Parents of children aged about two to six want a bedside clock that tells a child who cannot yet read when to stay in bed and when to get up. We need a sleep trainer clock that shows a sleeping or a waking face and the time. It also plays stored or streamed music, lets parents listen in over Wi-Fi, serves as a night light and reports the room's temperature. Volume and play must work by hand, without a phone.

We are a small nursery brand selling through baby shops and online. It is a middle-priced product: shops compare it side by side, so looks count, but each part must earn its cost. We pay for returns ourselves, so a workshop must be able to open and repair a clock that a child cannot open. Switched off, the front should look like a plain ornament and wipe clean.

It stands indoors on a shelf or bedside table, is powered day and night, and needs no protection against water. We supply the mains adapter; its lead ends in a USB micro-B plug with a grip of 10.6 x 8.5 mm.

| Need | Target or limit |
|---|---|
| Volume | 30,000 a year |
| Height, width, depth, controls included | 155 x 115 x 95 mm at most |
| Mass without adapter | 350 g at most |
| Supply | 5 V, 10 W at most |
| Time | legible from 3 m |
| Room temperature | within 1 °C, with music and light on |
| Play control | one small finger starts it; the clock neither tips nor slides |
| Parts a child can pull off | too large for the 31.7 mm small-parts cylinder |
| Openings | a 5.6 mm finger cannot reach the circuits |

The designer's answer:

**What the brief really loads**

The forces are small. The hard cases are a finger pushing a clock of about 310 g (3.04 N), a thermometer sharing a housing with several watts, and light that must be sharp in front yet leave no trace when off. By the usual rule of 1/200 of the distance, 3 m asks for digits 15 mm high. I make them 18.2 mm.

**A face without a window**

A flat display needs a window, with an edge that holds dirt and shows when the clock is off. I let white LEDs shine through the housing wall instead: a one-piece dome of tinted, diffusing PC, 2 mm thick.

A round body would be the simplest. The depth limit, less the knob behind, allows about 89 mm. The face reaches up to 33 mm to the side, and there the inside of a round wall falls back about 16 mm from its middle. An oval of 103 x 80 mm, fuller than an ellipse, falls back only 6 mm. One flat board can then serve the whole face, with light chambers about 13 mm deep in the middle and 8 mm at the outer indicators. The drivers set each LED's level to even that out.

There are 50 LEDs: 28 for the digits, two for indicators and 20 for the face. Lower eyelids and a small mouth mean sleep; upper lids, pupils and a smile mean waking. An opaque ABS baffle gives each LED its own chamber, and its face follows the wall at 0.4 mm so that little light spreads sideways.

**A shell that carries nothing**

Ribs or bosses in a lit wall show as shadows and sink marks. The shell therefore has none, and everything inside stands on the base and an upright chassis. The core can be tested complete before the shell comes down over it. The price is that nothing may stand in the shell's way: the volume shaft ends 0.8 mm short of the wall's inside, and the play button sits in a bay that is open below.

Four hooks on the base snap into the shell, into blind pockets in front and windows at the back. Each is about 1.8 mm thick at its root and 9.4 mm long, and moves 0.6 mm: 1.5 x 1.8 x 0.6 / 9.4² = 1.8% strain. That is about what ABS is allowed once; for repeated opening it is some 60% of that, 1.1%, so the hooks must be thinned to about 1.1 mm. Longer ones would meet the baffle in front. Two screws under the knob keep children out and tie the chassis's top to the shell.

**Two controls on the back**

Volume is an endless encoder, since a phone may also change the setting and a potentiometer would then point wrong. Its knob is 33 mm across, so it cannot enter the small-parts cylinder if it is pulled off.

A push switch under that knob would save a part. It sits 82 mm up, though, and even at the 350 g limit the clock tips there at 3.43 x 33.8 / 82 = 1.4 N, less than the 1.6 N of a usual switch, and those built into encoders are mostly stiffer still. So play gets its own button, 15.1 mm above the table, where 310 g tips only at 3.04 x 33.8 / 15.1 = 6.8 N. The button moves 0.2 mm freely and 0.25 mm with the switch. After another 0.3 mm the main board's edge takes a hard push. Its 13 mm flange cannot leave through the 10.4 mm hole.

**Sound out, sound in**

A 40 mm, 3 W loudspeaker fires rearward through 61 holes of 2 mm. Holes in front would spoil the plain face, and the main board fills the floor. The speaker sits in a closed ABS cup with a welded lid. A foam ring from the cup to the shell keeps sound from leaking back inside. The cup holds less than 40 cm³, so bass will be slight.

The microphone hears through a 2 mm port in the front seam, where it passes for part of the joint. A silicone boot seals it to the board.

**Measuring the room, not the clock**

A sensor on the main board would read the electronics. I hang a thermistor bead in a niche under the base's left end, 17 mm from the nearest board edge. The niche is also an air inlet, and six 4 mm holes behind the knob are the outlet, so the clock's own warmth draws room air past the bead. The niche is 4.4 mm wide, too narrow for the finger.

The 3.3 V rail needs 0.35 A. A linear regulator would turn (5 − 3.3) x 0.35 = 0.6 W into heat; a step-down converter drawing 0.26 A loses 5 x 0.26 − 3.3 x 0.35 = 0.15 W. A second sensor on the main board lets the firmware correct the remaining error.

**Boards and leads**

The main board lies on the base with radio, amplifier, supply socket, play switch and microphone. The display board stands in front, the encoder has a small board behind the knob, and the night-light LEDs lie on a board at the top, shining into the dome. The antenna sticks high on the chassis, away from the speaker magnet.

Leads of ten, four and three wires run from the main board to display, encoder and night light, all behind the display board. Speaker and thermistor have a pair each, and the antenna a thin coaxial lead. The plugs are keyed, so none goes in reversed. Those of speaker and thermistor are alike, but their sockets sit at opposite edges of the main board.

**Making 30,000 a year**

That volume pays for injection moulds. The shell is gated at the crown, and its 1.7° taper frees the deep core. All its rear openings come from one slide; a lifter forms the front pockets. Base, chassis, baffle, cup, lid, knob and button are ABS, which is stiff, takes thread-forming screws and welds well. The foam rings and the EPDM foot ring are die-cut. One screw, 2.5 x 8, serves all 17 places.

**Putting it together and opening it again**

The speaker box is welded as a unit. Control board, night light and display go onto the chassis. Boot, thermistor and button go into the base; the main board is lowered and slid back, which shuts the button in. The chassis is then screwed down, the leads plugged in and the speaker box fitted. After a test the shell is snapped on, the two rear screws are driven and the knob is pressed on.

For repair, the knob is pulled, the screws come out and the seam is prised. The knob's grip ribs are crushed by then, so a repair should include a new knob.

**Check against the brief**

Three changes called for, the thinner hooks, the lighter play switch and the higher plug recess, are not yet in the model.

- Size: met. It is 140 mm high, 103 mm wide and 85.5 mm deep from the front to the knob's back.
- Mass: met by estimate, 310 g.
- Supply: met. Amplifier 0.7 A, display 0.5, night light 0.2 and converter 0.26 make 1.66 A, or 8.3 W.
- Day and night use: not shown. The warmth inside at 8.3 W must be worked out, then measured.
- Legible time: the height is met. Brightness and sharpness through the tinted wall are to be tested.
- Plain front: it has no window and wipes clean. Whether the baffle's chambers show through when off must be seen on a moulded sample before the tint is fixed.
- Temperature within 1 °C: to be tested. The correction must be calibrated on samples with music and light on.
- Play control: one small finger can give the 1.6 N, and tipping is met. Sliding is missed, because the foot needs a friction of 1.6 / 3.04 = 0.53, which a dusty shelf may not give. Before release the play switch must therefore be a lighter one; how light has to be worked out from the foot's friction, measured on a dusty shelf.
- Small parts: met for knob and button. The foot ring is stuck into a recess, but its resistance to peeling is to be tested. The rating, 5 V and 2 A, is moulded into the base in raised letters, because a 40 x 24 mm label, peeled off, would fit the cylinder. Your name, type and marks, not drawn here, are cut into the same mould beside it.
- Openings: met. The largest open way in is the supply window, 5 mm high. With the knob pulled off, the shaft's end blocks the 10 mm hole behind it.
- Supply plug: missed. Its grip enters the 12.6 x 8.8 mm recess with 0.15 mm to spare above and below, but the main board's thickness alone can vary by 0.16 mm. The recess must therefore be about 9.4 mm high.
- Volume: the processes suit it. Price: not costed.

The weak spots are my own trades. The rearward speaker depends on what stands behind the clock, and the microphone sits close to the table and will pick up knocks on it. Both stay open until you say whether parents can keep the space behind clear and put up with the knocks; if not, the outlets or the port must move.

design.py (build123d, millimetres) builds the pieces and their assembly, and ends with product, the parts list, where each made piece names the folder of its shop programs. Part 1 of 2:

FILE: design.py
"""Dome sleep trainer clock: a face and the time glow through a seamless diffusing shell."""

import functools
import math

from build123d import *


# Outside
HEIGHT = 140
WIDTH = 103
DEPTH = 80  # front to back
PLAN_N = 2.6  # fullness of the oval plan; 2 is an ellipse
TAPER = 1.7  # lean of the sides, degrees
RISE = 49  # of the dome
DOME_N = 2.25  # fullness of the dome
SEAM = 5.5  # where the shell meets the base
RIM_EDGE = [(SEAM, 0.7), (SEAM + 0.4, 0.25), (SEAM + 1.2, 0)]  # the shell's rounded lower edge: height, inset
UNDERSIDE = 1
BAND = [(UNDERSIDE, 5.5), (1.6, 3.5), (2.6, 2.2), (4, 1.2), RIM_EDGE[0]]  # the base's rounded band: height, inset
PORT = 2  # microphone port in the seam

# Face and digits
STROKE = 3  # of eyes and mouth
EYE_X = 15.8
EYE_Z = 100.5  # middle of the open eye
EYE_R, EYE_SWEEP = 8.1, 109  # an eyelid's arc
EYE_LID = 5.5  # from the middle of the eye to the middle of a lid
PUPIL = 4.6  # pupil and upper lid light up on waking
MOUTH_Z, MOUTH_R, MOUTH_SWEEP = 63.5, 10.7, 76
SMILE = 4.2  # the waking smile lies this far under the mouth
ARC_CELLS = 3  # chambers behind each arc
DIGIT_X = (-20.2, -8.1, 8.1, 20.2)
DIGIT_Z = 30
DIGIT_W, DIGIT_H = 8.2, 16  # between the middles of the outer segments
SEGMENT = 2.2
MORNING_AT, MORNING = (-30.4, 37.4), (5, 3.6)  # upper indicator
ALARM_AT, ALARM = (-30.1, 30), 3.6  # lower indicator

# Mouldings and screws
WALL = 2
BACK_R = 150  # the bow of the shell's back, which the port wall and the speaker cup's nose follow
RIB = 1.2
DRAFT = 0.6
ROOT = 0.5  # radius where a boss meets its wall
SCREW, SCREW_L, SCREW_HEAD = 2.5, 8, 4.8  # one thread-forming screw throughout
BOSS, PILOT, CLEAR = 5, 2, 2.8
PEG, PEG_HOLE = 2, 2.2
BOARD, BOARD_HOLE = 1.6, 2.7

# Base
FLOOR = UNDERSIDE + WALL
LIP_TOP, LIP_PLAY, LIP_IN = SEAM + 3, 0.15, 3.9
FRONT_HOOK, BACK_HOOK = (10, -37.8, -86), (28, 34.4, 70)  # x, y, facing: two pairs of hooks rise from the lip and snap into the shell
HOOK_W, HOOK_SLIT, HOOK_TOP, CATCH_Z, BARB = 8, 1.5, 18, 14.4, 0.6
CATCH_ANGLE = 50  # the barb's underside, from the vertical: it holds the seam shut and lets go when the seam is prised
POCKET_W, POCKET_D, WINDOW_H = 9.4, 0.7, 3.2  # blind pockets in the shell's front, windows in its back
RIM_LEAD_IN = (0.4, 1.5)
DECK = 9.5  # main board and chassis lie at this height
RESTS = [(-23, -3), (23, -3), (0, -3), (-12, -29)]  # posts under the main board
PORT_WALL_Y, PORT_WALL_W, PORT_WALL_TOP = 35, 34, 23  # the wall at the back that carries button and supply window
BAY_W, BAY_TOP, BAY_R, BAY_LEAD_IN = 31, 21.5, 4, (0.8, 2.5)  # the shell's notch over that wall
RING_OUT, RING_IN, RING_T, RING_SUNK, RING_GAP = 6.2, 13.2, 1.5, 0.5, 12  # foot ring: insets, thickness, gap at the air inlet
RATING_AT, RATING_T = (0, 4), 0.3  # raised letters on the underside, clear of the table; a label could be peeled off and swallowed
DUCT_W, DUCT_TOP, DUCT_BORE = 4.2, 7.6, 3.2  # the microphone's duct, from the port to a chimney under the main board
BOOT, BOOT_STEM, BOOT_GRIP, BOOT_BORE, BOOT_SQUEEZE = 5.4, 1.2, 0.3, 1.6, 0.5

# Room thermometer
NICHE_X, NICHE_W, NICHE_TOP, NICHE_MOUTH = (-47.3, -39.5), 4.4, 7, 4.2  # open to the room, under the base's left end; too narrow for a child's finger
NICHE_OUTLET = 2.8  # the room's air passes the bead and enters the housing here
SENSOR_AT, SENSOR_SLEEVE, SENSOR_BEAD, SENSOR_DROP, SENSOR_HOLDER = (-45.2, 0), (3, 5.5), (2.4, 3.4), 4.2, 3.5

# Main board
MAIN_W, MAIN_FRONT, MAIN_BACK, MAIN_R = 54, -34, 34.8, 9
MAIN_SCREWS = [(-21, 27), (21, 27), (9.5, -29)]
MIC_AT, MIC_HOLE = (0, -31.5), 0.5
USB_AT, USB_MOUTH = (8.5, 32.2), 3.4
USB_Z = DECK + BOARD + 1.3
USB_PEGS, USB_TABS = (2.5, -1.46, 0.85), (3.5, 1.24, 1.3, 0.6)  # x, y and size of their holes
USB_WINDOW, USB_OPENING = (9.4, 5), (12.6, 8.8)  # USB micro-B: for the plug's shell, and for its grip of 10.6 x 8.5
USB_STOP = 1.25  # from the socket's mouth to the face behind the grip; the standard leaves 1.3
RADIO_AT, RADIO = (-15.5, 10), (18, 19.2, 3.2)
RADIO_JACK, RADIO_JACK_Z = (-5.9, -6.5), 0.8  # U.FL socket on the module
SHIELD_AT, SHIELD, SHIELD_H, SHIELD_T = (9.5, 8), 16.5, 3.6, 0.3
SHIELD_VENT, SHIELD_VENT_PITCH, SHIELD_GAP = 1.5, 8, 0.3
SHIELD_ARCH, SHIELD_ARCH_PITCH = (2.2, 0.6), 6  # the walls bridge the tracks that pass between their pads

# Leads: JST GH plugs and sockets
WAY = 1.25
SOCKET_D, SOCKET_H, SOCKET_POCKET, MATED = 4.25, 4.05, 2.6, 7.3
PLUG_GRIP = 0.04  # a plug is this much wider than its seat
LEAD_Y = -8
DISPLAY_WAYS, CONTROL_WAYS, LIGHT_WAYS, SPEAKER_WAYS, SENSOR_WAYS = 10, 4, 3, 2, 2
CONTROL_LEAD_X, LIGHT_LEAD_X = -14.5, 13
DISPLAY_SOCKET_Z, CONTROL_SOCKET_Z = 47, 92
SPEAKER_SOCKET_AT, SENSOR_SOCKET_AT = (22.8, 18), (-23.2, -11.8)
WIRE, SPEAKER_WIRE, SENSOR_WIRE, COAX = 0.9, 1, 0.6, 1.13

# Baffle and display board
DISPLAY_Y = -24  # the board's LED side
DISPLAY_W, DISPLAY_LOW, DISPLAY_TOP, DISPLAY_R = 70, 18.5, 112, (3, 16)
DISPLAY_SCREWS = [(-18, 48), (18, 48), (-27.5, 80), (27.5, 80)]
DISPLAY_PEGS = [(-26, 62), (26, 62)]
BAFFLE_GAP, BAFFLE_SKIN = 0.4, 1.5
BAFFLE_FRONT, WAIST = -38, -29  # the cells are drawn from both sides and are narrowest at the waist
CELL_WALL, CELL_DRAFT = 1, 0.09
SCREW_WELL = 5.6

# Chassis
PLATE_Y = -16.4  # its front
PLATE_BACK = PLATE_Y + WALL
PLATE_W, ARCH_Z = 61, 20
FOOT_END, FOOT_HIGH, FOOT_LOW, FOOT_T = 28, 38, 14, 2.8
FLANGE_LOW, FLANGE_TOP, FLANGE_D = 30, 84, 11  # flanges stiffen the plate
FOOT_X, FOOT_OUT = 34, 37.5
FOOT_TABS, FOOT_SCREWS, FOOT_PEG = [(-7, 7), (21, FOOT_END)], (2.5, 24.5), -4
BRIDGE_W, BRIDGE_LOW, BRIDGE_TOP, BRIDGE_BACK, BRIDGE_WALL = 49.6, 72.5, 113, 22.3, 1.8
PLUG_WINDOW = (20, 12)
CLIP_X, CLIP_Z, CLIP, CLIP_GAP = 13.7, 59, (9, 4), 3.5

# Volume knob on the back, and what it hides
CONTROL_Y = 13.5  # the board's encoder side
KNOB_Z, KNOB_HOLE, KNOB_H, KNOB_SKIRT, KNOB_FLUTES = 82, 10, 17.5, 6, 24
CONTROL_W, CONTROL_LOW, CONTROL_TOP = 42, 73.5, 97
CONTROL_SCREWS = [(-17, KNOB_Z), (17, KNOB_Z)]
SHELL_SCREWS, SHELL_SCREW_Y = [(-11, KNOB_Z), (11, KNOB_Z)], 37.1  # they lock the shell and tie the chassis's top to it
SHELL_CLEAR, SPOT_FACE = 3.2, 5.6  # wide holes leave the seam as the shell's only seat
VENT, VENT_R, VENT_STEP = 4, 11, 36  # warm air leaves by three holes above the shaft and three below
KNOB = 33  # too large for the small-parts cylinder of 31.7, should a child pull it off
CRUSH_RIB, CRUSH_L, CRUSH = 0.4, 3.5, 0.15  # ribs in the hub, slim so that they give before its wall: width, length, and how far each stands into the shaft
ENCODER_W, ENCODER_H, BUSH, BUSH_L = 12, 6.5, 7, 5
SHAFT, SHAFT_L, SHAFT_FLAT, SHAFT_FLAT_L = 6, 15, 4.5, 7  # 6 mm D shaft
ENCODER_PINS, ENCODER_LUG = [(-2.5, -7.5), (0, -7.5), (2.5, -7.5)], 5.6

# Play button, low on the back, where a push cannot tip the clock
SWITCH_W, SWITCH_AXIS, SWITCH_BODY, SWITCH_L, SWITCH_TIP, SWITCH_TRAVEL = 6, 4, 2.6, 3.85, 3.5, 0.25  # lengths from its terminals
SWITCH_PINS, SWITCH_LUGS = (4.5, 0, 1), (7, -2.5, 1.3)  # pitch, y and size of their holes
BUTTON_X, BUTTON_Z = -USB_AT[0], DECK + BOARD + SWITCH_AXIS
BUTTON, BUTTON_HOLE, BUTTON_L, BUTTON_FLANGE, BUTTON_FLANGE_T = 10, 10.4, 6.8, 13, 1.2
BUTTON_PLAY, BUTTON_SPARE = 0.2, 0.3  # before it meets the switch; and from the click to the board's edge, which takes a hard push
BUTTON_STROKE = BUTTON_PLAY + SWITCH_TRAVEL

# Night light and antenna
LIGHT_Z, LIGHT_W, LIGHT_R, LIGHT_PLAY, LIGHT_RING = 108.5, 44.8, 1, 0.2, 17
RAIL, RAIL_X, RAIL_SLOT = 2.1, 20.6, 1.9  # the board slides in from the front; the display board shuts it in
GRIP_X, GRIP_L, GRIP_LEAD_IN, GRIP_V = 21, 3, 1.5, 0.6  # crush ribs at the slots' closed end: place, length, ramp, and size of the V
ANTENNA_AT, ANTENNA, ANTENNA_FEED = (5, 92), (30, 12, 0.2), (-12, -4)

# Speaker
SPEAKER_Z = 47
SPEAKER_D, SPEAKER_H, SPEAKER_RIM, SPEAKER_RIM_H, SPEAKER_TRAY = 40, 18, 3, 1.5, 8
MAGNET_D, MAGNET_T, MAGNET_HOLE = 25, 6, 12
TAB_R, TAB_PITCH = 14.8, 3.6
CUP_L, CUP_SEAT, CUP_BORE, CUP_WALL, CUP_FLANGE, CUP_FLANGE_T = 35.1, 31.5, 40.3, 1.8, 46, 3
CUP_NOTCH, CUP_WIRE_PITCH = (3.6, 2), 1.5
WELD_R, WELD_RIDGE = 22, (0.6, 0.35)  # the lid's energy director
GASKET_T, GASKET_SQUEEZE = 2.5, 0.8
RIM_Y = CUP_SEAT - GASKET_T + GASKET_SQUEEZE
EAR_X, EAR_Z, EAR, EAR_SOCKET = 27, 8, 8, 0.6
GRILLE_HOLE, GRILLE_PITCH, GRILLE_RINGS = 2, 3.6, 4

UP = (Align.CENTER, Align.CENTER, Align.MIN)
DOWN = (Align.CENTER, Align.CENTER, Align.MAX)
SLOPE = math.tan(math.radians(DRAFT))
LEAN = math.tan(math.radians(TAPER))
HOOKS = [Pos(s * x, y) * Rot(0, 0, 90 + s * (turn - 90)) for x, y, turn in (FRONT_HOOK, BACK_HOOK) for s in (-1, 1)]
BUTTON_Y = PORT_WALL_Y + (BUTTON_Z - BUTTON_FLANGE / 2 - FLOOR) * SLOPE - BUTTON_FLANGE_T  # the back of its flange
FEET = [(s * FOOT_X, y) for s in (-1, 1) for y in FOOT_SCREWS]
FOOT_PEGS = [(s * FOOT_X, FOOT_PEG) for s in (-1, 1)]
EARS = [(sx * EAR_X, sz * EAR_Z) for sx in (-1, 1) for sz in (-1, 1)]
EAR_SCREWS = [(x, z) for x, z in EARS if x * z > 0]
NOSE = Pos(0, 0, CUP_L) * Rot(-TAPER, 0, 0)


def front(y, x=0, z=0):
    """A plane at y that faces the viewer; on it x and y are the product's x and z."""
    return Plane((x, y, z), x_dir=(1, 0, 0), z_dir=(0, -1, 0))


def rear(y, x=0, z=0):
    """A plane at y that faces the back; on it x runs to the product's left and y runs up."""
    return Plane((x, y, z), x_dir=(-1, 0, 0), z_dir=(0, 1, 0))


def post(d, length, mode=Mode.ADD):
    """A drafted round post or blind hole, d across at its tip."""
    Cone(d / 2 + length * SLOPE, d / 2, length, align=UP, mode=mode)


def boss(d, length, slope=SLOPE, root=ROOT):
    """A drafted post, d across at its tip, that runs out into its wall with a radius."""
    with BuildPart() as body:
        Cone(d / 2 + length * slope, d / 2, length, align=UP)
        Cylinder(2 * d, 1, align=DOWN)
        fillet(body.edges().filter_by(GeomType.CIRCLE).filter_by_position(Axis.Z, -0.1, 0.1).sort_by(SortBy.RADIUS)[0], root)
        split(bisect_by=Plane.XY)
    return body.part


def pilot_hole(depth):
    """The hole for a screw, down from a boss's top, with its lead-in."""
    Cone(PILOT / 2 + (3 - depth) * SLOPE, PILOT / 2 + 3 * SLOPE, depth, align=DOWN, mode=Mode.SUBTRACT)
    Cone(PILOT / 2, PILOT / 2 + 0.3, 0.3, align=DOWN, mode=Mode.SUBTRACT)


def peg(length):
    Cylinder(PEG / 2, length - 0.5, align=UP)
    with Locations((0, 0, length - 0.5)):
        Cone(PEG / 2, PEG / 2 - 0.3, 0.5, align=UP)


def oval(inset, z=0, shrink=1):
    """The plan, inset from the widest line; toward the crown it shrinks and rounds off to an ellipse."""
    n, points = 2 + (PLAN_N - 2) * shrink, []
    for k in range(32):
        c, s = math.cos(k * math.pi / 16), math.sin(k * math.pi / 16)
        r = shrink * (abs(c) ** n + abs(s) ** n) ** (-1 / n)
        points.append(Vector((WIDTH / 2 - inset) * r * c, (DEPTH / 2 - inset) * r * s, z))
    return Face(Wire([Edge.make_spline(points, periodic=True, parameters=list(range(33)))]))


@functools.cache
def dome(inset, foot):
    """The solid inside the outer skin, or inside a surface that lies inset under it, from the height foot up."""
    shoulder = HEIGHT - RISE
    rows = [(foot + (shoulder - foot) * k / 11, 1) for k in range(11)]
    for k in range(10):
        c, s = math.cos(math.radians(87.5 * k / 9)), math.sin(math.radians(87.5 * k / 9))
        r = (c**DOME_N + s**DOME_N) ** (-1 / DOME_N)
        rows.append((shoulder + (RISE - inset) * r * s, r * c))
    with BuildPart() as body:
        loft([oval(inset + (z - RIM_EDGE[-1][0]) * LEAN, z, shrink) for z, shrink in rows])
    return body.part


def along_wall(rows):
    """A solid that follows the inside of the shell's sides. rows: height, and the gap to the wall there."""
    with BuildPart() as body:
        loft([oval(WALL + (z - RIM_EDGE[-1][0]) * LEAN + gap, z) for z, gap in rows], ruled=True)
    return body.part


def catch_row(depth):
    """The row of the snaps' holding face, that deep in the wall."""
    return CATCH_Z + depth / math.tan(math.radians(CATCH_ANGLE)), -depth


def grille():
    with BuildSketch() as holes:
        Circle(GRILLE_HOLE / 2)
        for ring in range(1, GRILLE_RINGS + 1):
            with PolarLocations(ring * GRILLE_PITCH, 6 * ring):
                Circle(GRILLE_HOLE / 2)
    return holes.sketch


def microphone_port():
    with BuildPart() as port:
        with Locations(front(MIC_AT[1] - DUCT_BORE / 4, z=SEAM)):
            Cylinder(PORT / 2, 30, align=UP)
    return port.part


# ---------------------------------------------------------------- shell


def shell_rim():
    with BuildPart() as rim:
        loft([oval(inset, z) for z, inset in RIM_EDGE])
    return rim.part


def shell_skin():
    return dome(0, RIM_EDGE[-1][0])


def shell_room():
    return dome(WALL, SEAM - 1)


def rim_lead_in():
    depth, height = RIM_LEAD_IN
    return along_wall([(SEAM - height, -2 * depth), (SEAM + 2 * height, depth)])


@functools.cache
def shell_pockets():
    """Two shallow pockets inside the rim take the base's front hooks"""
    floor = catch_row(POCKET_D)
    with BuildPart() as pockets:
        add(along_wall([catch_row(-0.3), floor, (floor[0] + 0.8, -POCKET_D), (HOOK_TOP + 0.3, 0.2)]))
        with Locations((0, FRONT_HOOK[1])), GridLocations(2 * FRONT_HOOK[0], 0, 2, 1):
            Box(POCKET_W, 10, 2 * HOOK_TOP, align=UP, mode=Mode.INTERSECT)
    return pockets.part


@functools.cache
def bay_lead_in():
    """The bay's upper edge is bevelled inside, so that it rides over the speaker's outlet seal"""
    depth, height = BAY_LEAD_IN
    with BuildPart() as bevel:
        add(along_wall([(BAY_TOP - BAY_R + 1, -depth), (BAY_TOP + 0.1, -depth), (BAY_TOP + height, 0.1)]))
        Box(BAY_W - 2, DEPTH, HEIGHT, align=(Align.CENTER, Align.MIN, Align.MIN), mode=Mode.INTERSECT)
    return bevel.part


@functools.cache
def shell_openings():
    """On the back, one under the other: the knob's hole among screw holes and vents, the sound outlets, and the bay for button and plug between the hooks' windows"""
    with BuildPart() as openings:
        with BuildSketch(rear(DEPTH / 2 - 12)):
            with Locations((0, KNOB_Z)):
                Circle(KNOB_HOLE / 2)
                for middle in (90, 270):
                    with PolarLocations(VENT_R, 3, middle - VENT_STEP, 3 * VENT_STEP):
                        Circle(VENT / 2)
            with Locations(*SHELL_SCREWS):
                Circle(SHELL_CLEAR / 2)
            with Locations((0, SPEAKER_Z)):
                add(grille())
            RectangleRounded(BAY_W, 2 * BAY_TOP, BAY_R)
            with Locations((0, CATCH_Z + WINDOW_H / 2)), GridLocations(2 * BACK_HOOK[0], 0, 2, 1):
                RectangleRounded(POCKET_W, WINDOW_H, 0.5)
        extrude(amount=22)
        with Locations(*[rear(SHELL_SCREW_Y, x, z) for x, z in SHELL_SCREWS]):
            Cylinder(SPOT_FACE / 2, DEPTH / 2 + 10 - SHELL_SCREW_Y, align=UP)
    return openings.part


def make_shell():
    with BuildPart() as shell:
        add(shell_skin())
        add(shell_rim())
        add(shell_room(), mode=Mode.SUBTRACT)
        add(rim_lead_in(), mode=Mode.SUBTRACT)
        add(shell_pockets(), mode=Mode.SUBTRACT)
        add(shell_openings(), mode=Mode.SUBTRACT)
        add(bay_lead_in(), mode=Mode.SUBTRACT)
        add(microphone_port(), mode=Mode.SUBTRACT)
    return shell.part


# ---------------------------------------------------------------- base


def ring_outline(grow=0):
    with BuildSketch() as ring:
        add(oval(RING_OUT - grow))
        add(oval(RING_IN + grow), mode=Mode.SUBTRACT)
        Rectangle(WIDTH, RING_GAP - 2 * grow, align=(Align.MAX, Align.CENTER), mode=Mode.SUBTRACT)
    return ring.sketch


def hook_zones(width, taper):
    with BuildPart() as zones:
        with BuildSketch(Plane.XY.offset(SEAM)):
            with Locations(*HOOKS):
                Rectangle(8, width)
        extrude(amount=HOOK_TOP, taper=taper)
    return zones.part


def port_wall():
    """Flat inside; outside it is bowed and leans like the shell, with a lead-in at the top."""
    crown = DEPTH / 2 - WALL - LIP_PLAY
    with BuildPart() as wall:
        with BuildSketch(Plane.XY.offset(FLOOR)):
            with Locations((0, PORT_WALL_Y)):
                Rectangle(PORT_WALL_W, 10, align=(Align.CENTER, Align.MIN))
        extrude(amount=PORT_WALL_TOP - FLOOR, taper=DRAFT)
        with Locations(Pos(0, crown, RIM_EDGE[-1][0]) * Rot(TAPER, 0, 0) * Pos(0, -BACK_R, 0)):
            Cylinder(BACK_R, HEIGHT, mode=Mode.INTERSECT)
        chamfer(wall.edges().filter_by_position(Axis.Z, PORT_WALL_TOP - 0.1, HEIGHT).sort_by(Axis.Y)[-1], 0.4)
    return wall.part


def port_openings():
    """The button's guide, the supply window and the recess for the plug's grip."""
    with BuildPart() as openings:
        with BuildSketch(rear(PORT_WALL_Y - 0.5)):
            with Locations((-USB_AT[0], USB_Z)):
                RectangleRounded(*USB_WINDOW, 0.8)
            with Locations((-BUTTON_X, BUTTON_Z)):
                Circle(BUTTON_HOLE / 2)
        extrude(amount=30)
        with BuildSketch(rear(USB_AT[1] + USB_MOUTH + USB_STOP, USB_AT[0], USB_Z)):
            RectangleRounded(*USB_OPENING, 1.8)
        extrude(amount=30)
    return openings.part


def niche():
    """The room under the base's left end in which the thermistor hangs, with its mouth through the band and its outlet into the housing."""
    outer, inner = NICHE_X
    with BuildPart() as room:
        for left, top in ((outer, NICHE_TOP), (-WIDTH / 2 - 2, NICHE_MOUTH), (inner - NICHE_OUTLET, LIP_TOP + 1)):
            with BuildSketch():
                with Locations((inner, 0)):
                    Rectangle(inner - left, NICHE_W, align=(Align.MAX, Align.CENTER))
            extrude(amount=top, taper=DRAFT)
    return room.part


def rating():
    """5 V, direct current, 2 A, in letters 6 mm high."""
    two = [(-2, -3), (2, -3), (2, -2), (-1, -2), (-1, -0.5), (2, -0.5), (2, 3), (-2, 3), (-2, 2), (1, 2), (1, 0.5), (-2, 0.5)]
    vee = [(-0.5, -3), (0.5, -3), (2, 3), (1, 3), (0, -1), (-1, 3), (-2, 3)]
    five, roof = [(-u, v) for u, v in two[::-1]], [(-u, -v) for u, v in vee]
    with BuildSketch() as letters:
        for x, outline in ((-13, five), (-7.5, vee), (7.5, two), (13, roof)):
            with Locations((x, 0)):
                Polygon(*outline, align=None)
        with Locations((13, -1.4)):  # the bar of the A
            Rectangle(2, 0.8)
        with Locations((0, 0.8)):  # the sign for direct current: a line over three dashes
            Rectangle(5, 0.8)
        with Locations((0, -0.8)), GridLocations(1.9, 0, 3, 1):
            Rectangle(1.2, 0.8)
    return letters.sketch


def make_base():
    lip, barb = WALL + LIP_PLAY, catch_row(BARB)
    with BuildPart() as base:
        loft([oval(inset, z) for z, inset in BAND])
        loft([oval(lip, SEAM), oval(lip + 0.1, LIP_TOP - 0.7), oval(lip + 0.5, LIP_TOP)], ruled=True)  # the lip, with a lead-in for the shell
        add(hook_zones(HOOK_W + 2 * HOOK_SLIT, -DRAFT), mode=Mode.SUBTRACT)
        add(along_wall([(SEAM - 1, LIP_PLAY), catch_row(-LIP_PLAY), barb, (barb[0] + 0.5, -BARB), (HOOK_TOP, 0.4)]) & hook_zones(HOOK_W, DRAFT))
        loft([oval(LIP_IN, FLOOR), oval(LIP_IN - 0.2, HOOK_TOP + 1)], mode=Mode.SUBTRACT)

        with Locations(*[(x, y, FLOOR) for x, y in MAIN_SCREWS + FEET]):
            add(boss(BOSS, DECK - FLOOR))
        with Locations(*[(x, y, DECK) for x, y in MAIN_SCREWS + FEET]):
            pilot_hole(SCREW_L - BOARD + 0.5)
        with Locations(*[(x, y, FLOOR) for x, y in RESTS + FOOT_PEGS]):
            add(boss(2.8, DECK - FLOOR))
        with Locations(*[(x, y, DECK) for x, y in FOOT_PEGS]):
            peg(3)

        with BuildSketch(Plane.XY.offset(FLOOR)):
            with Locations(MIC_AT):
                Rectangle(DUCT_W, DEPTH / 2 - LIP_IN + 0.5 + MIC_AT[1], align=(Align.CENTER, Align.MAX))
        extrude(amount=DUCT_TOP - FLOOR, taper=DRAFT)
        with Locations((*MIC_AT, FLOOR)):
            post(BOOT, DUCT_TOP - FLOOR)
            Cone(DUCT_BORE / 2 - 0.05, DUCT_BORE / 2, DUCT_TOP - FLOOR, align=UP, mode=Mode.SUBTRACT)
        add(microphone_port(), mode=Mode.SUBTRACT)

        with BuildSketch(Plane.XY.offset(FLOOR)):  # the niche's walls and roof, and the thermistor's holder
            with Locations((NICHE_X[1] + RIB, 0)):
                Rectangle(NICHE_X[1] - NICHE_X[0] + 2 * RIB, NICHE_W + 2 * RIB, align=(Align.MAX, Align.CENTER))
        extrude(amount=LIP_TOP - FLOOR, taper=DRAFT)
        add(niche(), mode=Mode.SUBTRACT)
        with Locations((*SENSOR_AT, LIP_TOP)):
            post(BOSS, SENSOR_HOLDER)
            Cone(SENSOR_SLEEVE[0] / 2 + 0.05, SENSOR_SLEEVE[0] / 2 + 0.1, SENSOR_HOLDER, align=UP, mode=Mode.SUBTRACT)
            Cylinder(SENSOR_BEAD[0] / 2 + 0.1, WALL, align=DOWN, mode=Mode.SUBTRACT)

        with BuildSketch(Plane.XY.offset(UNDERSIDE)):
            add(ring_outline(0.2))
        extrude(amount=RING_SUNK, mode=Mode.SUBTRACT)
        with BuildSketch(Plane((*RATING_AT, UNDERSIDE), x_dir=(1, 0, 0), z_dir=(0, 0, -1))):  # read from below
            add(rating())
        extrude(amount=RATING_T)

        with Locations((0, PORT_WALL_Y, SEAM)):  # the lip gives way to the port wall
            Box(PORT_WALL_W + 2 * HOOK_SLIT, 10, HOOK_TOP, align=(Align.CENTER, Align.MIN, Align.MIN), mode=Mode.SUBTRACT)
        add(port_wall())
        add(port_openings(), mode=Mode.SUBTRACT)
    return base.part


def make_foot_ring():
    """Self-adhesive, in a recess of the base; open at the thermometer's niche"""
    with BuildPart() as ring:
        extrude(ring_outline(), amount=RING_T, dir=(0, 0, 1))
    return ring.part


def make_thermistor():
    """The sleeve stands on the floor of its holder; the bead hangs below it on two fine legs"""
    r, straight = SENSOR_BEAD[0] / 2, SENSOR_BEAD[1] - SENSOR_BEAD[0]
    with BuildPart() as thermistor:
        Cylinder(SENSOR_SLEEVE[0] / 2, SENSOR_SLEEVE[1], align=UP)
        chamfer(thermistor.edges().group_by(Axis.Z)[-1], 0.3)
        with GridLocations(0, 0.8, 1, 2):
            Cylinder(0.15, SENSOR_DROP, align=DOWN)
        with BuildSketch(Plane.XZ):
            with Locations((0, -SENSOR_DROP)):
                SlotCenterToCenter(straight, 2 * r, rotation=90)
            split(bisect_by=Plane.YZ)
        revolve(axis=Axis.Z)
    return thermistor.part


def make_microphone_boot():
    """Its stem is pressed into the base's chimney, and the main board squeezes its collar round the microphone's hole"""
    with BuildPart() as boot:
        Cylinder(BOOT / 2, DECK - DUCT_TOP + BOOT_SQUEEZE, align=UP)
        Cylinder((DUCT_BORE + BOOT_GRIP) / 2, BOOT_STEM, align=DOWN)
        chamfer(boot.edges().group_by(Axis.Z)[0], 0.3)
        Cylinder(BOOT_BORE / 2, DECK, mode=Mode.SUBTRACT)
    return boot.part


# ---------------------------------------------------------------- display


def segments():
    """The middle, turn and length of the 28 digit segments."""
    tip = CELL_WALL * math.sqrt(2)
    lying = [(0, k * DIGIT_H / 2, 0, DIGIT_W - tip) for k in (1, 0, -1)]
    standing = [(i * DIGIT_W / 2, k * DIGIT_H / 4, 90, DIGIT_H / 2 - tip) for i in (-1, 1) for k in (1, -1)]
    return [(x + dx, DIGIT_Z + dz, turn, length) for x in DIGIT_X for dx, dz, turn, length in lying + standing]


def arcs():
    """The centre, radius, middle angle and sweep of the four eyelids, the mouth and the smile."""
    lids = [((s * EYE_X, EYE_Z + up * (EYE_LID - EYE_R)), EYE_R, up * 90, EYE_SWEEP) for s in (-1, 1) for up in (-1, 1)]
    return lids + [((0, MOUTH_Z + MOUTH_R), MOUTH_R + more, -90, MOUTH_SWEEP) for more in (0, SMILE)]


def arc_angles(radius, middle, sweep, steps):
    """Angles at which an arc, with its round ends, is cut into equal parts."""
    whole = sweep + math.degrees(STROKE / radius)
    return [middle + whole * (k / steps - 0.5) for k in range(1, steps)]


def display_leds():
    """One LED in each chamber: x, z and turn."""
    leds = [(x, z, turn) for x, z, turn, _ in segments()] + [(*at, 0) for at in (MORNING_AT, ALARM_AT, (-EYE_X, EYE_Z), (EYE_X, EYE_Z))]
    for (x, z), radius, middle, sweep in arcs():
        for a in arc_angles(radius, middle, sweep, 2 * ARC_CELLS)[::2]:
            leds.append((x + radius * math.cos(math.radians(a)), z + radius * math.sin(math.radians(a)), a + 90))
    return leds


def arc_slot(centre, radius, middle, sweep, width):
    with BuildSketch() as slot:
        with BuildLine(mode=Mode.PRIVATE) as line:
            CenterArc(centre, radius, middle - sweep / 2, sweep)
        SlotArc(line.edge(), width)
    return slot.sketch


def cell_outlines(divided):
    """Every shape that lights up; divided, each arc falls into its chambers."""
    with BuildSketch() as cells:
        for x, z, turn, length in segments():
            a, b = length / 2, SEGMENT / 2
            with Locations(Pos(x, z) * Rot(0, 0, turn)):
                Polygon((a, 0), (a - b, b), (b - a, b), (-a, 0), (b - a, -b), (a - b, -b), align=None)
        with Locations(MORNING_AT):
            RectangleRounded(*MORNING, 0.8)
        with Locations(ALARM_AT):
            Circle(ALARM / 2)
        with Locations((-EYE_X, EYE_Z), (EYE_X, EYE_Z)):
            Circle(PUPIL / 2)
        for centre, radius, middle, sweep in arcs():
            add(arc_slot(centre, radius, middle, sweep, STROKE))
            if divided:
                with Locations(*[Pos(*centre) * Rot(0, 0, a) * Pos(radius, 0) for a in arc_angles(radius, middle, sweep, ARC_CELLS)]):
                    Rectangle(STROKE + 0.6, CELL_WALL, mode=Mode.SUBTRACT)
    return cells.sketch


def drawn(sketch, start, end, inset):
    """Solids from each face of a front view, at y = start, to y = end, narrower there by inset."""
    taper = math.degrees(math.atan(inset / abs(end - start)))
    solids = []
    for face in sketch.faces():
        face = front(start) * face
        face = face if face.normal_at().Y * (end - start) > 0 else -face
        solids.append(Solid.extrude_taper(face, (0, end - start, 0), taper))
    return solids


def display_outline(inset=0):
    with BuildSketch() as outline:
        with Locations((0, (DISPLAY_LOW + DISPLAY_TOP) / 2)):
            Rectangle(DISPLAY_W - 2 * inset, DISPLAY_TOP - DISPLAY_LOW - 2 * inset)
        fillet(outline.vertices().group_by(Axis.Y)[-1], DISPLAY_R[1] - inset)
        fillet(outline.vertices().group_by(Axis.Y)[0], DISPLAY_R[0] - inset)
    return outline.sketch


BAFFLE_DRAFT = (DISPLAY_Y - BAFFLE_FRONT) * SLOPE


@functools.cache
def baffle_front():
    """The baffle as seen from the shell: a face that follows the wall, the windows and the screw wells."""
    with BuildPart() as body:
        add(drawn(display_outline(), DISPLAY_Y, BAFFLE_FRONT, BAFFLE_DRAFT))
        add(dome(WALL + BAFFLE_GAP, SEAM), mode=Mode.INTERSECT)
        add(drawn(cell_outlines(False), BAFFLE_FRONT, WAIST, CELL_DRAFT), mode=Mode.SUBTRACT)
        with Locations(*[rear(BAFFLE_FRONT, x, z) for x, z in DISPLAY_SCREWS]):
            post(SCREW_WELL, DISPLAY_Y - RIB - BAFFLE_FRONT, Mode.SUBTRACT)
    return body.part


@functools.cache
def baffle_hollows():
    """All that is open toward the board: the LEDs' chambers, the screw holes and the coring between the walls."""
    edge = SEGMENT / 2 + CELL_WALL + BAFFLE_DRAFT
    top = DIGIT_Z + DIGIT_H / 2 + edge
    with BuildSketch() as walls:
        for s in (-1, 1):
            with Locations((s * (DIGIT_X[2] + DIGIT_X[3]) / 2, top)):
                Rectangle(DIGIT_X[3] - DIGIT_X[2] + DIGIT_W + 2 * edge, top - DISPLAY_LOW, align=(Align.CENTER, Align.MAX))
        with Locations((-DISPLAY_W / 2, top)):
            Rectangle(10, top - ALARM_AT[1] + ALARM / 2 + RIB, align=(Align.MIN, Align.MAX))
        with Locations((-EYE_X, EYE_Z), (EYE_X, EYE_Z)):
            RectangleRounded(18.6, 2 * (EYE_LID + RIB) + STROKE, 6.5)
        add(arc_slot((0, MOUTH_Z + MOUTH_R), MOUTH_R + SMILE / 2, -90, MOUTH_SWEEP, SMILE + STROKE + 2 * RIB))
        with Locations(*DISPLAY_SCREWS):
            Circle(SCREW_WELL / 2 + RIB + BAFFLE_DRAFT)
        with Locations(*DISPLAY_PEGS):
            Circle(1.6)
    with BuildSketch() as islands:
        with Locations(*[(x, DIGIT_Z + k * DIGIT_H / 4) for x in DIGIT_X for k in (-1, 1)]):
            RectangleRounded(DIGIT_W - SEGMENT - 2 * CELL_WALL, DIGIT_H / 2 - SEGMENT - 2 * CELL_WALL, 0.5)
        with Locations((MORNING_AT[0], (MORNING_AT[1] + ALARM_AT[1]) / 2)):
            SlotOverall(6, 1.7)
        with Locations((0, DIGIT_Z)), GridLocations(DIGIT_X[2] + DIGIT_X[3], DIGIT_H + 0.2, 2, 2):
            Circle(0.9)
    with BuildPart() as hollows:
        add(drawn(display_outline(RIB), DISPLAY_Y, BAFFLE_FRONT, BAFFLE_DRAFT))
        add(drawn(walls.sketch, BAFFLE_FRONT, DISPLAY_Y, BAFFLE_DRAFT), mode=Mode.SUBTRACT)
        add(drawn(islands.sketch, DISPLAY_Y, BAFFLE_FRONT, BAFFLE_DRAFT))
        add(dome(WALL + BAFFLE_GAP + BAFFLE_SKIN, SEAM), mode=Mode.INTERSECT)
        add(drawn(cell_outlines(True), DISPLAY_Y, WAIST, CELL_DRAFT))
        with Locations(*[front(DISPLAY_Y, x, z) for x, z in DISPLAY_SCREWS]):
            Cylinder(CLEAR / 2, RIB, align=UP)
    return hollows.part


def baffle_pegs():
    with BuildPart() as pegs:
        with Locations(*[rear(DISPLAY_Y, x, z) for x, z in DISPLAY_PEGS]):
            peg(BOARD + 1.2)
    return pegs.part


def make_baffle():
    with BuildPart() as baffle:
        add(baffle_front())
        add(baffle_hollows(), mode=Mode.SUBTRACT)
        add(baffle_pegs())
    return baffle.part


def make_display_board():
    with BuildPart() as board:
        with BuildSketch():
            add(display_outline())
            with Locations(*DISPLAY_SCREWS):
                Circle(BOARD_HOLE / 2, mode=Mode.SUBTRACT)
            with Locations(*DISPLAY_PEGS):
                Circle(PEG_HOLE / 2, mode=Mode.SUBTRACT)
        extrude(amount=BOARD)
    return board.part


# ---------------------------------------------------------------- chassis


def foot_top(y):
    """The height of the feet's drafted upper face."""
    return DECK + FOOT_T - (y - FOOT_TABS[0][0]) * SLOPE


def bridge_block(inset, end):
    """The bridge's outside from the plate back to y = end, or the room that lies inset inside its cheeks, open above and below."""
    with BuildPart() as block:
        with BuildSketch(rear(PLATE_Y, z=BRIDGE_LOW)):
            Rectangle(BRIDGE_W - 2 * inset, BRIDGE_TOP - BRIDGE_LOW + inset, align=(Align.CENTER, Align.MIN))
        extrude(amount=end - PLATE_Y, taper=DRAFT)
    return block.part


def clip_windows():
    """The room under the two lead clips, open through the plate."""
    with BuildPart() as windows:
        with BuildSketch(rear(PLATE_Y, z=CLIP_Z)):
            with GridLocations(2 * (CLIP_X + RIB), 0, 2, 1):
                Rectangle(CLIP[0] - 0.4, CLIP[1] + 2)
        extrude(amount=WALL + CLIP_GAP, taper=DRAFT)
    return windows.part


def shell_posts():
    """Two ribbed posts on the bridge, whose tips lie against the inside of the shell."""
    length = SHELL_SCREW_Y - 1.4 - BRIDGE_BACK
    with BuildPart() as posts:
        with Locations(*[rear(BRIDGE_BACK, x, z) for x, z in SHELL_SCREWS]):
            add(boss(BOSS, length))
        for x, z in SHELL_SCREWS:
            with BuildSketch(rear(BRIDGE_BACK, x, z)):
                Rectangle(RIB + 0.3, 3 * BOSS)
            with BuildSketch(rear(BRIDGE_BACK + length - 3, x, z)):
                Rectangle(RIB, BOSS + 2)
            loft(ruled=True)
        add(shell_room(), mode=Mode.INTERSECT)
        with Locations(*[rear(BRIDGE_BACK + length, x, z) for x, z in SHELL_SCREWS]):
            pilot_hole(length - 0.5)
    return posts.part


def rail_ribs():
    """A V rib on each rail is crushed by the night-light board, thick or thin, and keeps it from buzzing"""
    with BuildPart() as ribs:
        for x in (-GRIP_X, GRIP_X):
            for up in (-1, 1):
                for run, grip in ((0, CRUSH), (GRIP_L, CRUSH), (GRIP_L + GRIP_LEAD_IN, CRUSH - GRIP_V)):
                    with BuildSketch(front(BRIDGE_BACK - BRIDGE_WALL - run, x, LIGHT_Z + BOARD / 2 + up * (BOARD / 2 - grip))):
                        Triangle(a=GRIP_V, b=GRIP_V, c=GRIP_V, align=(Align.CENTER, Align.MAX), rotation=90 + 90 * up)
                loft(ruled=True)
    return ribs.part


def make_chassis():
    """An upright plate on two feet; a bridge behind it carries the encoder and the night light and is screwed to the shell"""
    side, inner = PLATE_W / 2, BRIDGE_BACK - BRIDGE_WALL
    narrow = (FOOT_END - PLATE_BACK) * SLOPE
    with BuildPart() as chassis:
        with BuildSketch(rear(PLATE_Y)) as plate:
            with Locations((0, DECK)):
                Rectangle(PLATE_W, BRIDGE_TOP - DECK, align=(Align.CENTER, Align.MIN))
            fillet(plate.vertices().group_by(Axis.Y)[-1], 4)
            RectangleRounded(PLATE_W - 2 * WALL - 0.4, 2 * ARCH_Z, 4, mode=Mode.SUBTRACT)
            with Locations((0, DISPLAY_SOCKET_Z)):
                RectangleRounded(*PLUG_WINDOW, 2, mode=Mode.SUBTRACT)
        extrude(amount=WALL)

        for s in (-1, 1):  # gussets, with a flange up each edge of the plate
            x = s * (side - WALL / 2 - 0.1)
            with BuildSketch(rear(PLATE_BACK, x, DECK)):
                Rectangle(WALL + 0.2, FOOT_HIGH - DECK, align=(Align.CENTER, Align.MIN))
            with BuildSketch(rear(FOOT_END, x, DECK)):
                Rectangle(WALL + 0.2 - 2 * narrow, FOOT_LOW - DECK, align=(Align.CENTER, Align.MIN))
            loft(ruled=True)
            with BuildSketch(rear(PLATE_BACK, x, FLANGE_LOW)):
                Rectangle(WALL + 0.2, FLANGE_TOP - FLANGE_LOW, align=(Align.CENTER, Align.MIN))
            extrude(amount=FLANGE_D, taper=DRAFT)
            with BuildSketch(Plane.YZ.offset(x)):
                for y0, y1 in FOOT_TABS:
                    Polygon((y0, DECK), (y1, DECK), (y1, foot_top(y1)), (y0, foot_top(y0)), align=None)
            extrude(amount=s * FOOT_OUT - x)
        fillet(chassis.edges().filter_by(Axis.Z).filter_by(lambda e: abs(e.center().X) > FOOT_OUT - 0.1), 2.5)
        with Locations(*[(x, y, DECK) for x, y in FEET]):
            Cylinder(CLEAR / 2, 5, align=UP, mode=Mode.SUBTRACT)
        with Locations(*[(x, y, DECK) for x, y in FOOT_PEGS]):
            Cylinder(PEG_HOLE / 2, 5, align=UP, mode=Mode.SUBTRACT)

        add(bridge_block(0, BRIDGE_BACK))
        add(bridge_block(BRIDGE_WALL, inner), mode=Mode.SUBTRACT)
        with Locations(*[front(inner, x, z) for x, z in CONTROL_SCREWS]):
            add(boss(BOSS, inner - CONTROL_Y))
        with Locations(*[front(CONTROL_Y, x, z) for x, z in CONTROL_SCREWS]):
            pilot_hole(SCREW_L - BOARD + 1.5)
        with Locations(rear(inner, z=KNOB_Z)):
            Cylinder(BUSH / 2 + 0.15, BRIDGE_WALL, align=UP, mode=Mode.SUBTRACT)
            Cone(BUSH / 2 + 0.55, BUSH / 2 + 0.15, 0.4, align=UP, mode=Mode.SUBTRACT)
        add(shell_posts())

        with BuildSketch(front(inner, z=LIGHT_Z + BOARD / 2)):  # the night-light board's rails, which open toward the front
            with GridLocations(2 * RAIL_X + 3, RAIL_SLOT + RAIL, 2, 2):
                Rectangle(3, RAIL)
        extrude(amount=inner - PLATE_Y, taper=DRAFT)
        add(rail_ribs())

        with Locations(*[front(PLATE_Y, x, z) for x, z in DISPLAY_SCREWS]):
            add(boss(BOSS, PLATE_Y - DISPLAY_Y - BOARD, root=0.4))
        with Locations(*[front(DISPLAY_Y + BOARD, x, z) for x, z in DISPLAY_SCREWS]):
            pilot_hole(SCREW_L - BOARD + 0.2)
        with Locations(*[rear(PLATE_BACK, x, SPEAKER_Z + z) for x, z in EARS]):
            add(boss(BOSS, EAR_SOCKET - WALL - PLATE_BACK))
        with Locations(*[rear(EAR_SOCKET - WALL, x, SPEAKER_Z + z) for x, z in EARS]):
            pilot_hole(EAR_SOCKET - WALL - PLATE_BACK)

        with BuildSketch(rear(PLATE_BACK, z=CLIP_Z)):
            with GridLocations(2 * CLIP_X, 0, 2, 1):
                Rectangle(*CLIP)
        extrude(amount=CLIP_GAP + 1.3, taper=DRAFT)
        add(clip_windows(), mode=Mode.SUBTRACT)
    return chassis.part


# ---------------------------------------------------------------- speaker box


def cup_radius(z):
    """The cup's bore at z from its mouth."""
    return CUP_BORE / 2 + (CUP_SEAT - z) * SLOPE


def make_speaker_cup():
    """The speaker plays through its open nose, which carries the seal to the shell's outlets"""
    ledge, rim, shoulder, end = SPEAKER_D / 2 - SPEAKER_RIM, SPEAKER_D / 2 + 0.1, CUP_SEAT + CUP_WALL, CUP_L + 1
    with BuildPart() as cup:
        with BuildSketch(Plane.XZ) as section:  # lead-in, bore, the speaker's seat, nose, wall and flange
            Polygon((cup_radius(0) + 0.4, 0), (cup_radius(0.4), 0.4), (CUP_BORE / 2, CUP_SEAT), (ledge, CUP_SEAT), (ledge + 0.05, end), (rim, end), (rim + 0.05, shoulder),
                    (CUP_BORE / 2 + CUP_WALL, shoulder), (cup_radius(0) + CUP_WALL + 0.1, CUP_FLANGE_T), (CUP_FLANGE / 2, CUP_FLANGE_T), (CUP_FLANGE / 2, 0), align=None)
            fillet(section.vertices().filter_by_position(Axis.Y, shoulder - 0.1, shoulder + 0.1).sort_by(Axis.X)[-1], 1.5)
        revolve(axis=Axis.Z)
        with Locations(NOSE * Pos(0, 0, -BACK_R)):
            Cylinder(BACK_R, 2 * CUP_FLANGE, rotation=(90, 0, 0), mode=Mode.INTERSECT)
        with Locations((-CUP_FLANGE / 2, 0)):
            Box(12, *CUP_NOTCH, align=UP, mode=Mode.SUBTRACT)
    return cup.part


def make_outlet_seal():
    """A foam ring stuck on the cup's bowed nose; the shell slides down over its film face and squeezes it by a third"""
    with BuildPart(mode=Mode.PRIVATE) as bowed:
        with BuildSketch(Plane.XY.offset(-GASKET_T)):
            for r, mode in ((SPEAKER_D / 2, Mode.ADD), (SPEAKER_D / 2 - SPEAKER_RIM, Mode.SUBTRACT)):
                Ellipse(BACK_R * math.sin(r / (BACK_R + GASKET_T / 2)), r, mode=mode)
        extrude(amount=2 * GASKET_T)
        with Locations((0, 0, -BACK_R)):
            Cylinder(BACK_R, 2 * CUP_FLANGE, rotation=(90, 0, 0), mode=Mode.INTERSECT)
    with BuildPart() as seal:
        thicken(bowed.faces().filter_by(GeomType.CYLINDER)[0], amount=GASKET_T)
    return seal.part


def make_wire_seal():
    """A bead of hot-melt closes the notch round the speaker's two wires and holds them"""
    with BuildPart() as bead:
        with Locations((-CUP_FLANGE / 2, 0)):
            Box(2.5, CUP_NOTCH[0] + 3, CUP_NOTCH[1] + 1, align=(Align.MAX, Align.CENTER, Align.MIN))
            fillet(bead.edges().filter_by_position(Axis.Z, 0.1, 5).filter_by_position(Axis.X, -CUP_FLANGE, -CUP_FLANGE / 2 - 0.1), 0.8)
            Box(CUP_FLANGE / 2 - cup_radius(0), *CUP_NOTCH, align=(Align.MIN, Align.CENTER, Align.MIN))
        with Locations((-CUP_FLANGE / 2, 0, CUP_NOTCH[1] / 2)), GridLocations(0, CUP_WIRE_PITCH, 1, 2):
            Cylinder(SPEAKER_WIRE / 2, 10, rotation=(0, 90, 0), mode=Mode.SUBTRACT)
    return bead.part


def make_speaker_lid():
    """Welded to the cup by ultrasound. Three fingers press the speaker's rim onto its gasket; two wide ears sit on four posts of the chassis"""
    reach, outer = RIM_Y - SPEAKER_RIM_H, cup_radius(0) - 0.2
    with BuildPart() as lid:
        with BuildSketch():
            with PolarLocations(outer, 3, start_angle=30):
                Rectangle(10, 13)
        extrude(amount=reach, taper=DRAFT)
        Cylinder(outer + 1, 2.8, align=UP)  # the spigot
        with BuildSketch(Plane.XZ):
            Polygon((outer - WALL, 0), (outer, 0), (outer - reach * SLOPE, reach), (outer - WALL + reach * SLOPE, reach), align=None)
        revolve(axis=Axis.Z, mode=Mode.INTERSECT)
        with BuildSketch(Plane.XZ):
            Polygon((WELD_R - WELD_RIDGE[0] / 2, 0), (WELD_R + WELD_RIDGE[0] / 2, 0), (WELD_R, WELD_RIDGE[1]), align=None)
        revolve(axis=Axis.Z)
        with Locations((-outer, 0)):
            Box(10, CUP_NOTCH[0] + 0.4, 5, align=UP, mode=Mode.SUBTRACT)
        with PolarLocations(0, 2, start_angle=45, angular_range=180):  # ribs against drumming
            Box(2 * outer - WALL, RIB, 2.5, align=UP)
        with BuildSketch():
            Circle(CUP_FLANGE / 2)
            RectangleRounded(2 * EAR_X + EAR, 2 * EAR_Z + EAR, EAR / 2)
            with Locations(*EAR_SCREWS):
                Circle(CLEAR / 2, mode=Mode.SUBTRACT)
        extrude(amount=-WALL)
        with Locations(*[(x, y, -WALL) for x, y in EARS]):
            Cone(BOSS / 2 + 0.5, BOSS / 2 + 0.2, EAR_SOCKET, align=UP, mode=Mode.SUBTRACT)
    return lid.part


def make_speaker_gasket():
    with BuildPart() as gasket:
        with BuildSketch():
            Circle(SPEAKER_D / 2)
            Circle(SPEAKER_D / 2 - SPEAKER_RIM, mode=Mode.SUBTRACT)
        extrude(amount=GASKET_T)
    return gasket.part


def make_speaker_basket():
    r, a, b, plate = SPEAKER_D / 2, SPEAKER_D / 2 - SPEAKER_RIM, 15.5, (SPEAKER_H - SPEAKER_TRAY - MAGNET_T) / 2
    with BuildPart() as basket:
        with BuildSketch(Plane.XZ):
            Polygon((0, -SPEAKER_TRAY), (b, -SPEAKER_TRAY), (a + 0.6, -SPEAKER_RIM_H), (r, -SPEAKER_RIM_H), (r, 0), (a, 0), (a, -SPEAKER_RIM_H),
                    (b - 0.5, 0.6 - SPEAKER_TRAY), (0, 0.6 - SPEAKER_TRAY), align=None)
        revolve(axis=Axis.Z)
        with Locations((0, 0, -SPEAKER_TRAY / 2 - 0.5)), PolarLocations(a - 1, 6):  # windows behind the cone
            Box(4, 8, 3, mode=Mode.SUBTRACT)
        with Locations((0, 0, -SPEAKER_TRAY), (0, 0, plate - SPEAKER_H)):  # pole plates
            Cylinder(MAGNET_D / 2 - 1, plate, align=DOWN)
        with Locations((0, 0, -SPEAKER_TRAY)):
            Cylinder(MAGNET_HOLE / 2 - 1, SPEAKER_H - SPEAKER_TRAY, align=DOWN)
    return basket.part


def make_speaker_magnet():
    with BuildPart() as magnet:
        with Locations((0, 0, -(SPEAKER_H + SPEAKER_TRAY) / 2)):
            Cylinder(MAGNET_D / 2, MAGNET_T)
            Cylinder(MAGNET_HOLE / 2, MAGNET_T, mode=Mode.SUBTRACT)
        chamfer(magnet.edges().filter_by(GeomType.CIRCLE), 0.4)
    return magnet.part


def make_speaker_cone():
    a, roll, coil, low, t = SPEAKER_D / 2 - SPEAKER_RIM, 3, 6, -6, 0.3
    with BuildPart() as cone:
        with BuildSketch(Plane.XZ):  # edge, roll, cone and dust cap
            with BuildLine():
                for z in (-1, -1 + t):
                    Line((a, z), (a - 0.6, z))
                    ThreePointArc((a - 0.6, z), (a - 0.6 - roll / 2, z + 1), (a - 0.6 - roll, z))
                    Line((a - 0.6 - roll, z), (coil, low + 1 + z))
                    ThreePointArc((coil, low + 1 + z), (coil / 2, low + 2.6 + z), (0, low + 3.1 + z))
                Line((a, -1), (a, -1 + t))
                Line((0, low + 2.1), (0, low + 2.1 + t))
            make_face()
        revolve(axis=Axis.Z)
    return cone.part


def make_speaker_terminals():
    with BuildPart() as terminals:
        with Locations((-TAB_R, 0, -SPEAKER_TRAY)):
            Box(3.6, 8, 0.6, align=DOWN)
            with GridLocations(0, TAB_PITCH, 1, 2):
                Cylinder(1.1, 1, align=DOWN)
    return terminals.part


# ---------------------------------------------------------------- controls


def shaft_section(grow):
    """The 6 mm D shaft, grown all round."""
    with BuildSketch() as section:
        Circle(SHAFT / 2 + grow)
        with Locations((0, SHAFT_FLAT - SHAFT / 2 + grow)):
            Rectangle(2 * SHAFT, SHAFT, align=(Align.CENTER, Align.MIN), mode=Mode.SUBTRACT)
    return section.sketch


def make_volume_knob():
    """A fluted dial whose hub reaches through the wall and is pressed onto the flatted shaft over four crush ribs"""
    rim, ceiling, play, bore = KNOB_H - KNOB_SKIRT, KNOB_H - WALL, 0.1, KNOB / 2 - 1.8
    rib = CRUSH_RIB / 2 - CRUSH
    with BuildPart() as knob:
        with Locations((0, 0, rim)):
            Cone(KNOB / 2, KNOB / 2 - 0.1, KNOB_SKIRT, align=UP)
        fillet(knob.edges().group_by(Axis.Z)[-1], 1.5)
        with Locations((0, 0, rim + 1.2)), PolarLocations(KNOB / 2 + 1, KNOB_FLUTES):
            Cone(1.5, 1.65, KNOB_SKIRT, align=UP, mode=Mode.SUBTRACT)
        with Locations((0, 0, rim)):
            Cone(bore, bore - 0.1, ceiling - rim, align=UP, mode=Mode.SUBTRACT)
        extrude(shaft_section(1.3), amount=ceiling, taper=-0.52)
        fillet(knob.faces().filter_by(Plane.XY).filter_by_position(Axis.Z, ceiling - 0.1, ceiling + 0.1).edges(), ROOT)
        extrude(shaft_section(play), amount=SHAFT_FLAT_L, taper=0.52, mode=Mode.SUBTRACT)
        chamfer(knob.faces().sort_by(Axis.Z)[0].inner_wires()[0].edges(), 0.4)
        with Locations((0, 0, SHAFT_FLAT_L - CRUSH_L)):
            with PolarLocations(SHAFT / 2 + rib, 2, start_angle=225, angular_range=180):
                Cone(CRUSH_RIB / 2 - 0.06, CRUSH_RIB / 2, CRUSH_L, align=UP)
            with Locations((0, SHAFT_FLAT - SHAFT / 2 + rib)), GridLocations(3, 0, 2, 1):
                Cone(CRUSH_RIB / 2 - 0.06, CRUSH_RIB / 2, CRUSH_L, align=UP)
        extrude(Pos(0, 0, SHAFT_FLAT_L) * shaft_section(-0.25), amount=ceiling - SHAFT_FLAT_L, taper=0.52, mode=Mode.SUBTRACT)  # coring above the step that the shaft stops on
    return knob.part


def make_play_button():
    """A round cap, captive between the base's port wall and the switch: the flange keeps it in, and a cross of ribs presses the plunger"""
    with BuildPart() as button:
        Cone(BUTTON / 2 + 0.03, BUTTON / 2 - 0.07, BUTTON_L, align=UP)
        fillet(button.edges().group_by(Axis.Z)[-1], 1)
        Cylinder(BUTTON_FLANGE / 2, BUTTON_FLANGE_T, align=UP)
        with BuildSketch():
            Circle(BUTTON / 2 - RIB)
            with PolarLocations(0, 2, angular_range=180):
                Rectangle(BUTTON, 1, mode=Mode.SUBTRACT)
        extrude(amount=BUTTON_L - 1.5, taper=DRAFT, mode=Mode.SUBTRACT)
    return button.part

def make_encoder_body():
    with BuildPart() as body:
        Box(ENCODER_W - 0.8, ENCODER_W, ENCODER_H, align=DOWN)
        chamfer(body.edges().filter_by(Axis.Z), 0.8)
        Box(ENCODER_W, 9, 1, align=DOWN)  # the steel frame, folded down at both sides
        with GridLocations(ENCODER_W - 0.6, 0, 2, 1):
            Box(0.6, 5, ENCODER_H - 1, align=DOWN)
        with Locations((0, 0, 2 - ENCODER_H)), GridLocations(2 * ENCODER_LUG, 0, 2, 1):
            Box(0.6, 2.1, 5, align=DOWN)  # lugs through the board
        for x, y in ENCODER_PINS:
            with Locations((x, y + 1.3, 1.5 - ENCODER_H)):
                Box(0.8, 3, 0.4)
            with Locations((x, y, 1.7 - ENCODER_H)):
                Box(0.8, 0.4, 5.2, align=DOWN)
        Cylinder(BUSH / 2, BUSH_L, align=UP)
        chamfer(body.edges().group_by(Axis.Z)[-1], 0.4)
        with Locations((0, 0, -3)):
            Cylinder(2.55, BUSH_L + 3, align=UP, mode=Mode.SUBTRACT)
    return body.part


def make_encoder_shaft():
    shoulder = BUSH_L + 0.55
    with BuildPart() as shaft:
        with Locations((0, 0, -2.4)):
            Cylinder(2.5, shoulder + 3, align=UP)  # the neck that runs in the bush
        with Locations((0, 0, shoulder)):
            Cylinder(SHAFT / 2, SHAFT_L - shoulder, align=UP)
        chamfer(shaft.edges().group_by(Axis.Z)[-1], 0.5)
        with Locations((0, SHAFT_FLAT - SHAFT / 2, SHAFT_L - SHAFT_FLAT_L)):
            Box(SHAFT, SHAFT, SHAFT_FLAT_L, align=(Align.CENTER, Align.MIN, Align.MIN), mode=Mode.SUBTRACT)
    return shaft.part


def make_switch_body():
    """A 6 x 6 tactile switch on a steel bracket; it stands on its terminals at the origin and is pressed from +y."""
    (pitch, _, _), (width, lug_y, _) = SWITCH_PINS, SWITCH_LUGS
    with BuildPart() as body:
        with Locations(front(SWITCH_BODY, z=SWITCH_AXIS)):
            Box(SWITCH_W, SWITCH_W, 3.5, align=UP)
            Box(width + 0.3, SWITCH_W + 0.4, 0.3, align=UP)  # the bracket's face
        with GridLocations(width, 0, 2, 1):
            with Locations((0, SWITCH_BODY)):
                Box(0.3, 6.8, SWITCH_AXIS + 2, align=(Align.CENTER, Align.MAX, Align.MIN))  # its cheeks
            with Locations((0, lug_y)):
                Box(0.3, 1, 3.5, align=DOWN)
        with Locations((0, 0, SWITCH_AXIS)), GridLocations(pitch, 0, 2, 1):
            Box(0.7, 0.3, SWITCH_AXIS + 3.5, align=DOWN)
        with Locations(front(SWITCH_BODY, z=SWITCH_AXIS)):
            Cylinder(SWITCH_TIP / 2 + 0.1, 1.3, align=UP, mode=Mode.SUBTRACT)
    return body.part


def make_switch_plunger():
    with BuildPart() as plunger:
        with Locations(front(SWITCH_L, z=SWITCH_AXIS)):
            Cylinder(SWITCH_TIP / 2, SWITCH_L - SWITCH_BODY + 0.8, align=UP)
        chamfer(plunger.edges().group_by(Axis.Y)[-1], 0.15)
    return plunger.part


# ---------------------------------------------------------------- boards and what stands on them

USB_PLACE = Pos(*USB_AT)
ENCODER_PLACE = Pos(0, KNOB_Z) * Rot(0, 0, -90)
SWITCH_PLACE = Pos(BUTTON_X, BUTTON_Y - BUTTON_PLAY - SWITCH_L)


def main_outline():
    with BuildSketch() as outline:
        with Locations((0, (MAIN_FRONT + MAIN_BACK) / 2)):
            RectangleRounded(MAIN_W, MAIN_BACK - MAIN_FRONT, MAIN_R)
        with Locations((BUTTON_X, BUTTON_Y - BUTTON_STROKE - BUTTON_SPARE)):  # room for the button's flange
            RectangleRounded(BUTTON_FLANGE + 1, 6, 1, align=(Align.CENTER, Align.MIN), mode=Mode.SUBTRACT)
    return outline.sketch


def make_main_board():
    with BuildPart() as board:
        with BuildSketch():
            add(main_outline())
            with Locations(*MAIN_SCREWS):
                Circle(BOARD_HOLE / 2, mode=Mode.SUBTRACT)
            with Locations(MIC_AT):
                Circle(MIC_HOLE / 2, mode=Mode.SUBTRACT)
            with Locations(USB_PLACE * Pos(0, USB_PEGS[1])), GridLocations(2 * USB_PEGS[0], 0, 2, 1):
                Circle(USB_PEGS[2] / 2, mode=Mode.SUBTRACT)
            with Locations(USB_PLACE * Pos(0, USB_TABS[1])), GridLocations(2 * USB_TABS[0], 0, 2, 1):
                SlotOverall(*USB_TABS[2:], rotation=90, mode=Mode.SUBTRACT)
            for pitch, y, d in (SWITCH_PINS, SWITCH_LUGS):
                with Locations(SWITCH_PLACE * Pos(0, y)), GridLocations(pitch, 0, 2, 1):
                    Circle(d / 2, mode=Mode.SUBTRACT)
        extrude(amount=BOARD)
    return board.part


def control_outline():
    with BuildSketch() as outline:
        with Locations((0, (CONTROL_LOW + CONTROL_TOP) / 2)):
            RectangleRounded(CONTROL_W, CONTROL_TOP - CONTROL_LOW, 2)
    return outline.sketch


def make_control_board():
    with BuildPart() as board:
        with BuildSketch():
            add(control_outline())
            with Locations(*CONTROL_SCREWS):
                Circle(BOARD_HOLE / 2, mode=Mode.SUBTRACT)
            with Locations(ENCODER_PLACE):
                with Locations(*ENCODER_PINS):
                    Circle(0.5, mode=Mode.SUBTRACT)
                with GridLocations(2 * ENCODER_LUG, 0, 2, 1):
                    SlotOverall(2.8, 1.5, rotation=90, mode=Mode.SUBTRACT)
        extrude(amount=BOARD)
    return board.part


def light_outline():
    with BuildSketch() as outline:
        first, last = DISPLAY_Y + BOARD + LIGHT_PLAY, BRIDGE_BACK - BRIDGE_WALL - LIGHT_PLAY
        with Locations((0, (first + last) / 2)):
            RectangleRounded(LIGHT_W, last - first, LIGHT_R)
    return outline.sketch


def make_night_light_board():
    with BuildPart() as board:
        extrude(light_outline(), amount=BOARD)
    return board.part


def make_shield_can():
    """A folded lid over the amplifier, which keeps its switching noise from the radio"""
    flat = SHIELD - 4 * SHIELD_T
    with BuildPart() as can:
        for plane in (Plane.XZ, Plane.YZ):
            with BuildSketch(plane) as section:
                Rectangle(SHIELD, SHIELD_H, align=(Align.CENTER, Align.MIN))
                fillet(section.vertices().group_by(Axis.Y)[-1], 2 * SHIELD_T)
                RectangleRounded(SHIELD - 2 * SHIELD_T, 2 * (SHIELD_H - SHIELD_T), SHIELD_T, mode=Mode.SUBTRACT)
            extrude(amount=flat / 2 - SHIELD_GAP, both=True)
        with PolarLocations(SHIELD / 2, 4), GridLocations(0, SHIELD_ARCH_PITCH, 1, 2):
            Box(4 * SHIELD_T, *SHIELD_ARCH, align=UP, mode=Mode.SUBTRACT)
        Cylinder(SHIELD_VENT / 2, SHIELD_H, align=UP, mode=Mode.SUBTRACT)
        with GridLocations(SHIELD_VENT_PITCH, SHIELD_VENT_PITCH, 2, 2):
            Cylinder(SHIELD_VENT / 2, SHIELD_H, align=UP, mode=Mode.SUBTRACT)
    return can.part
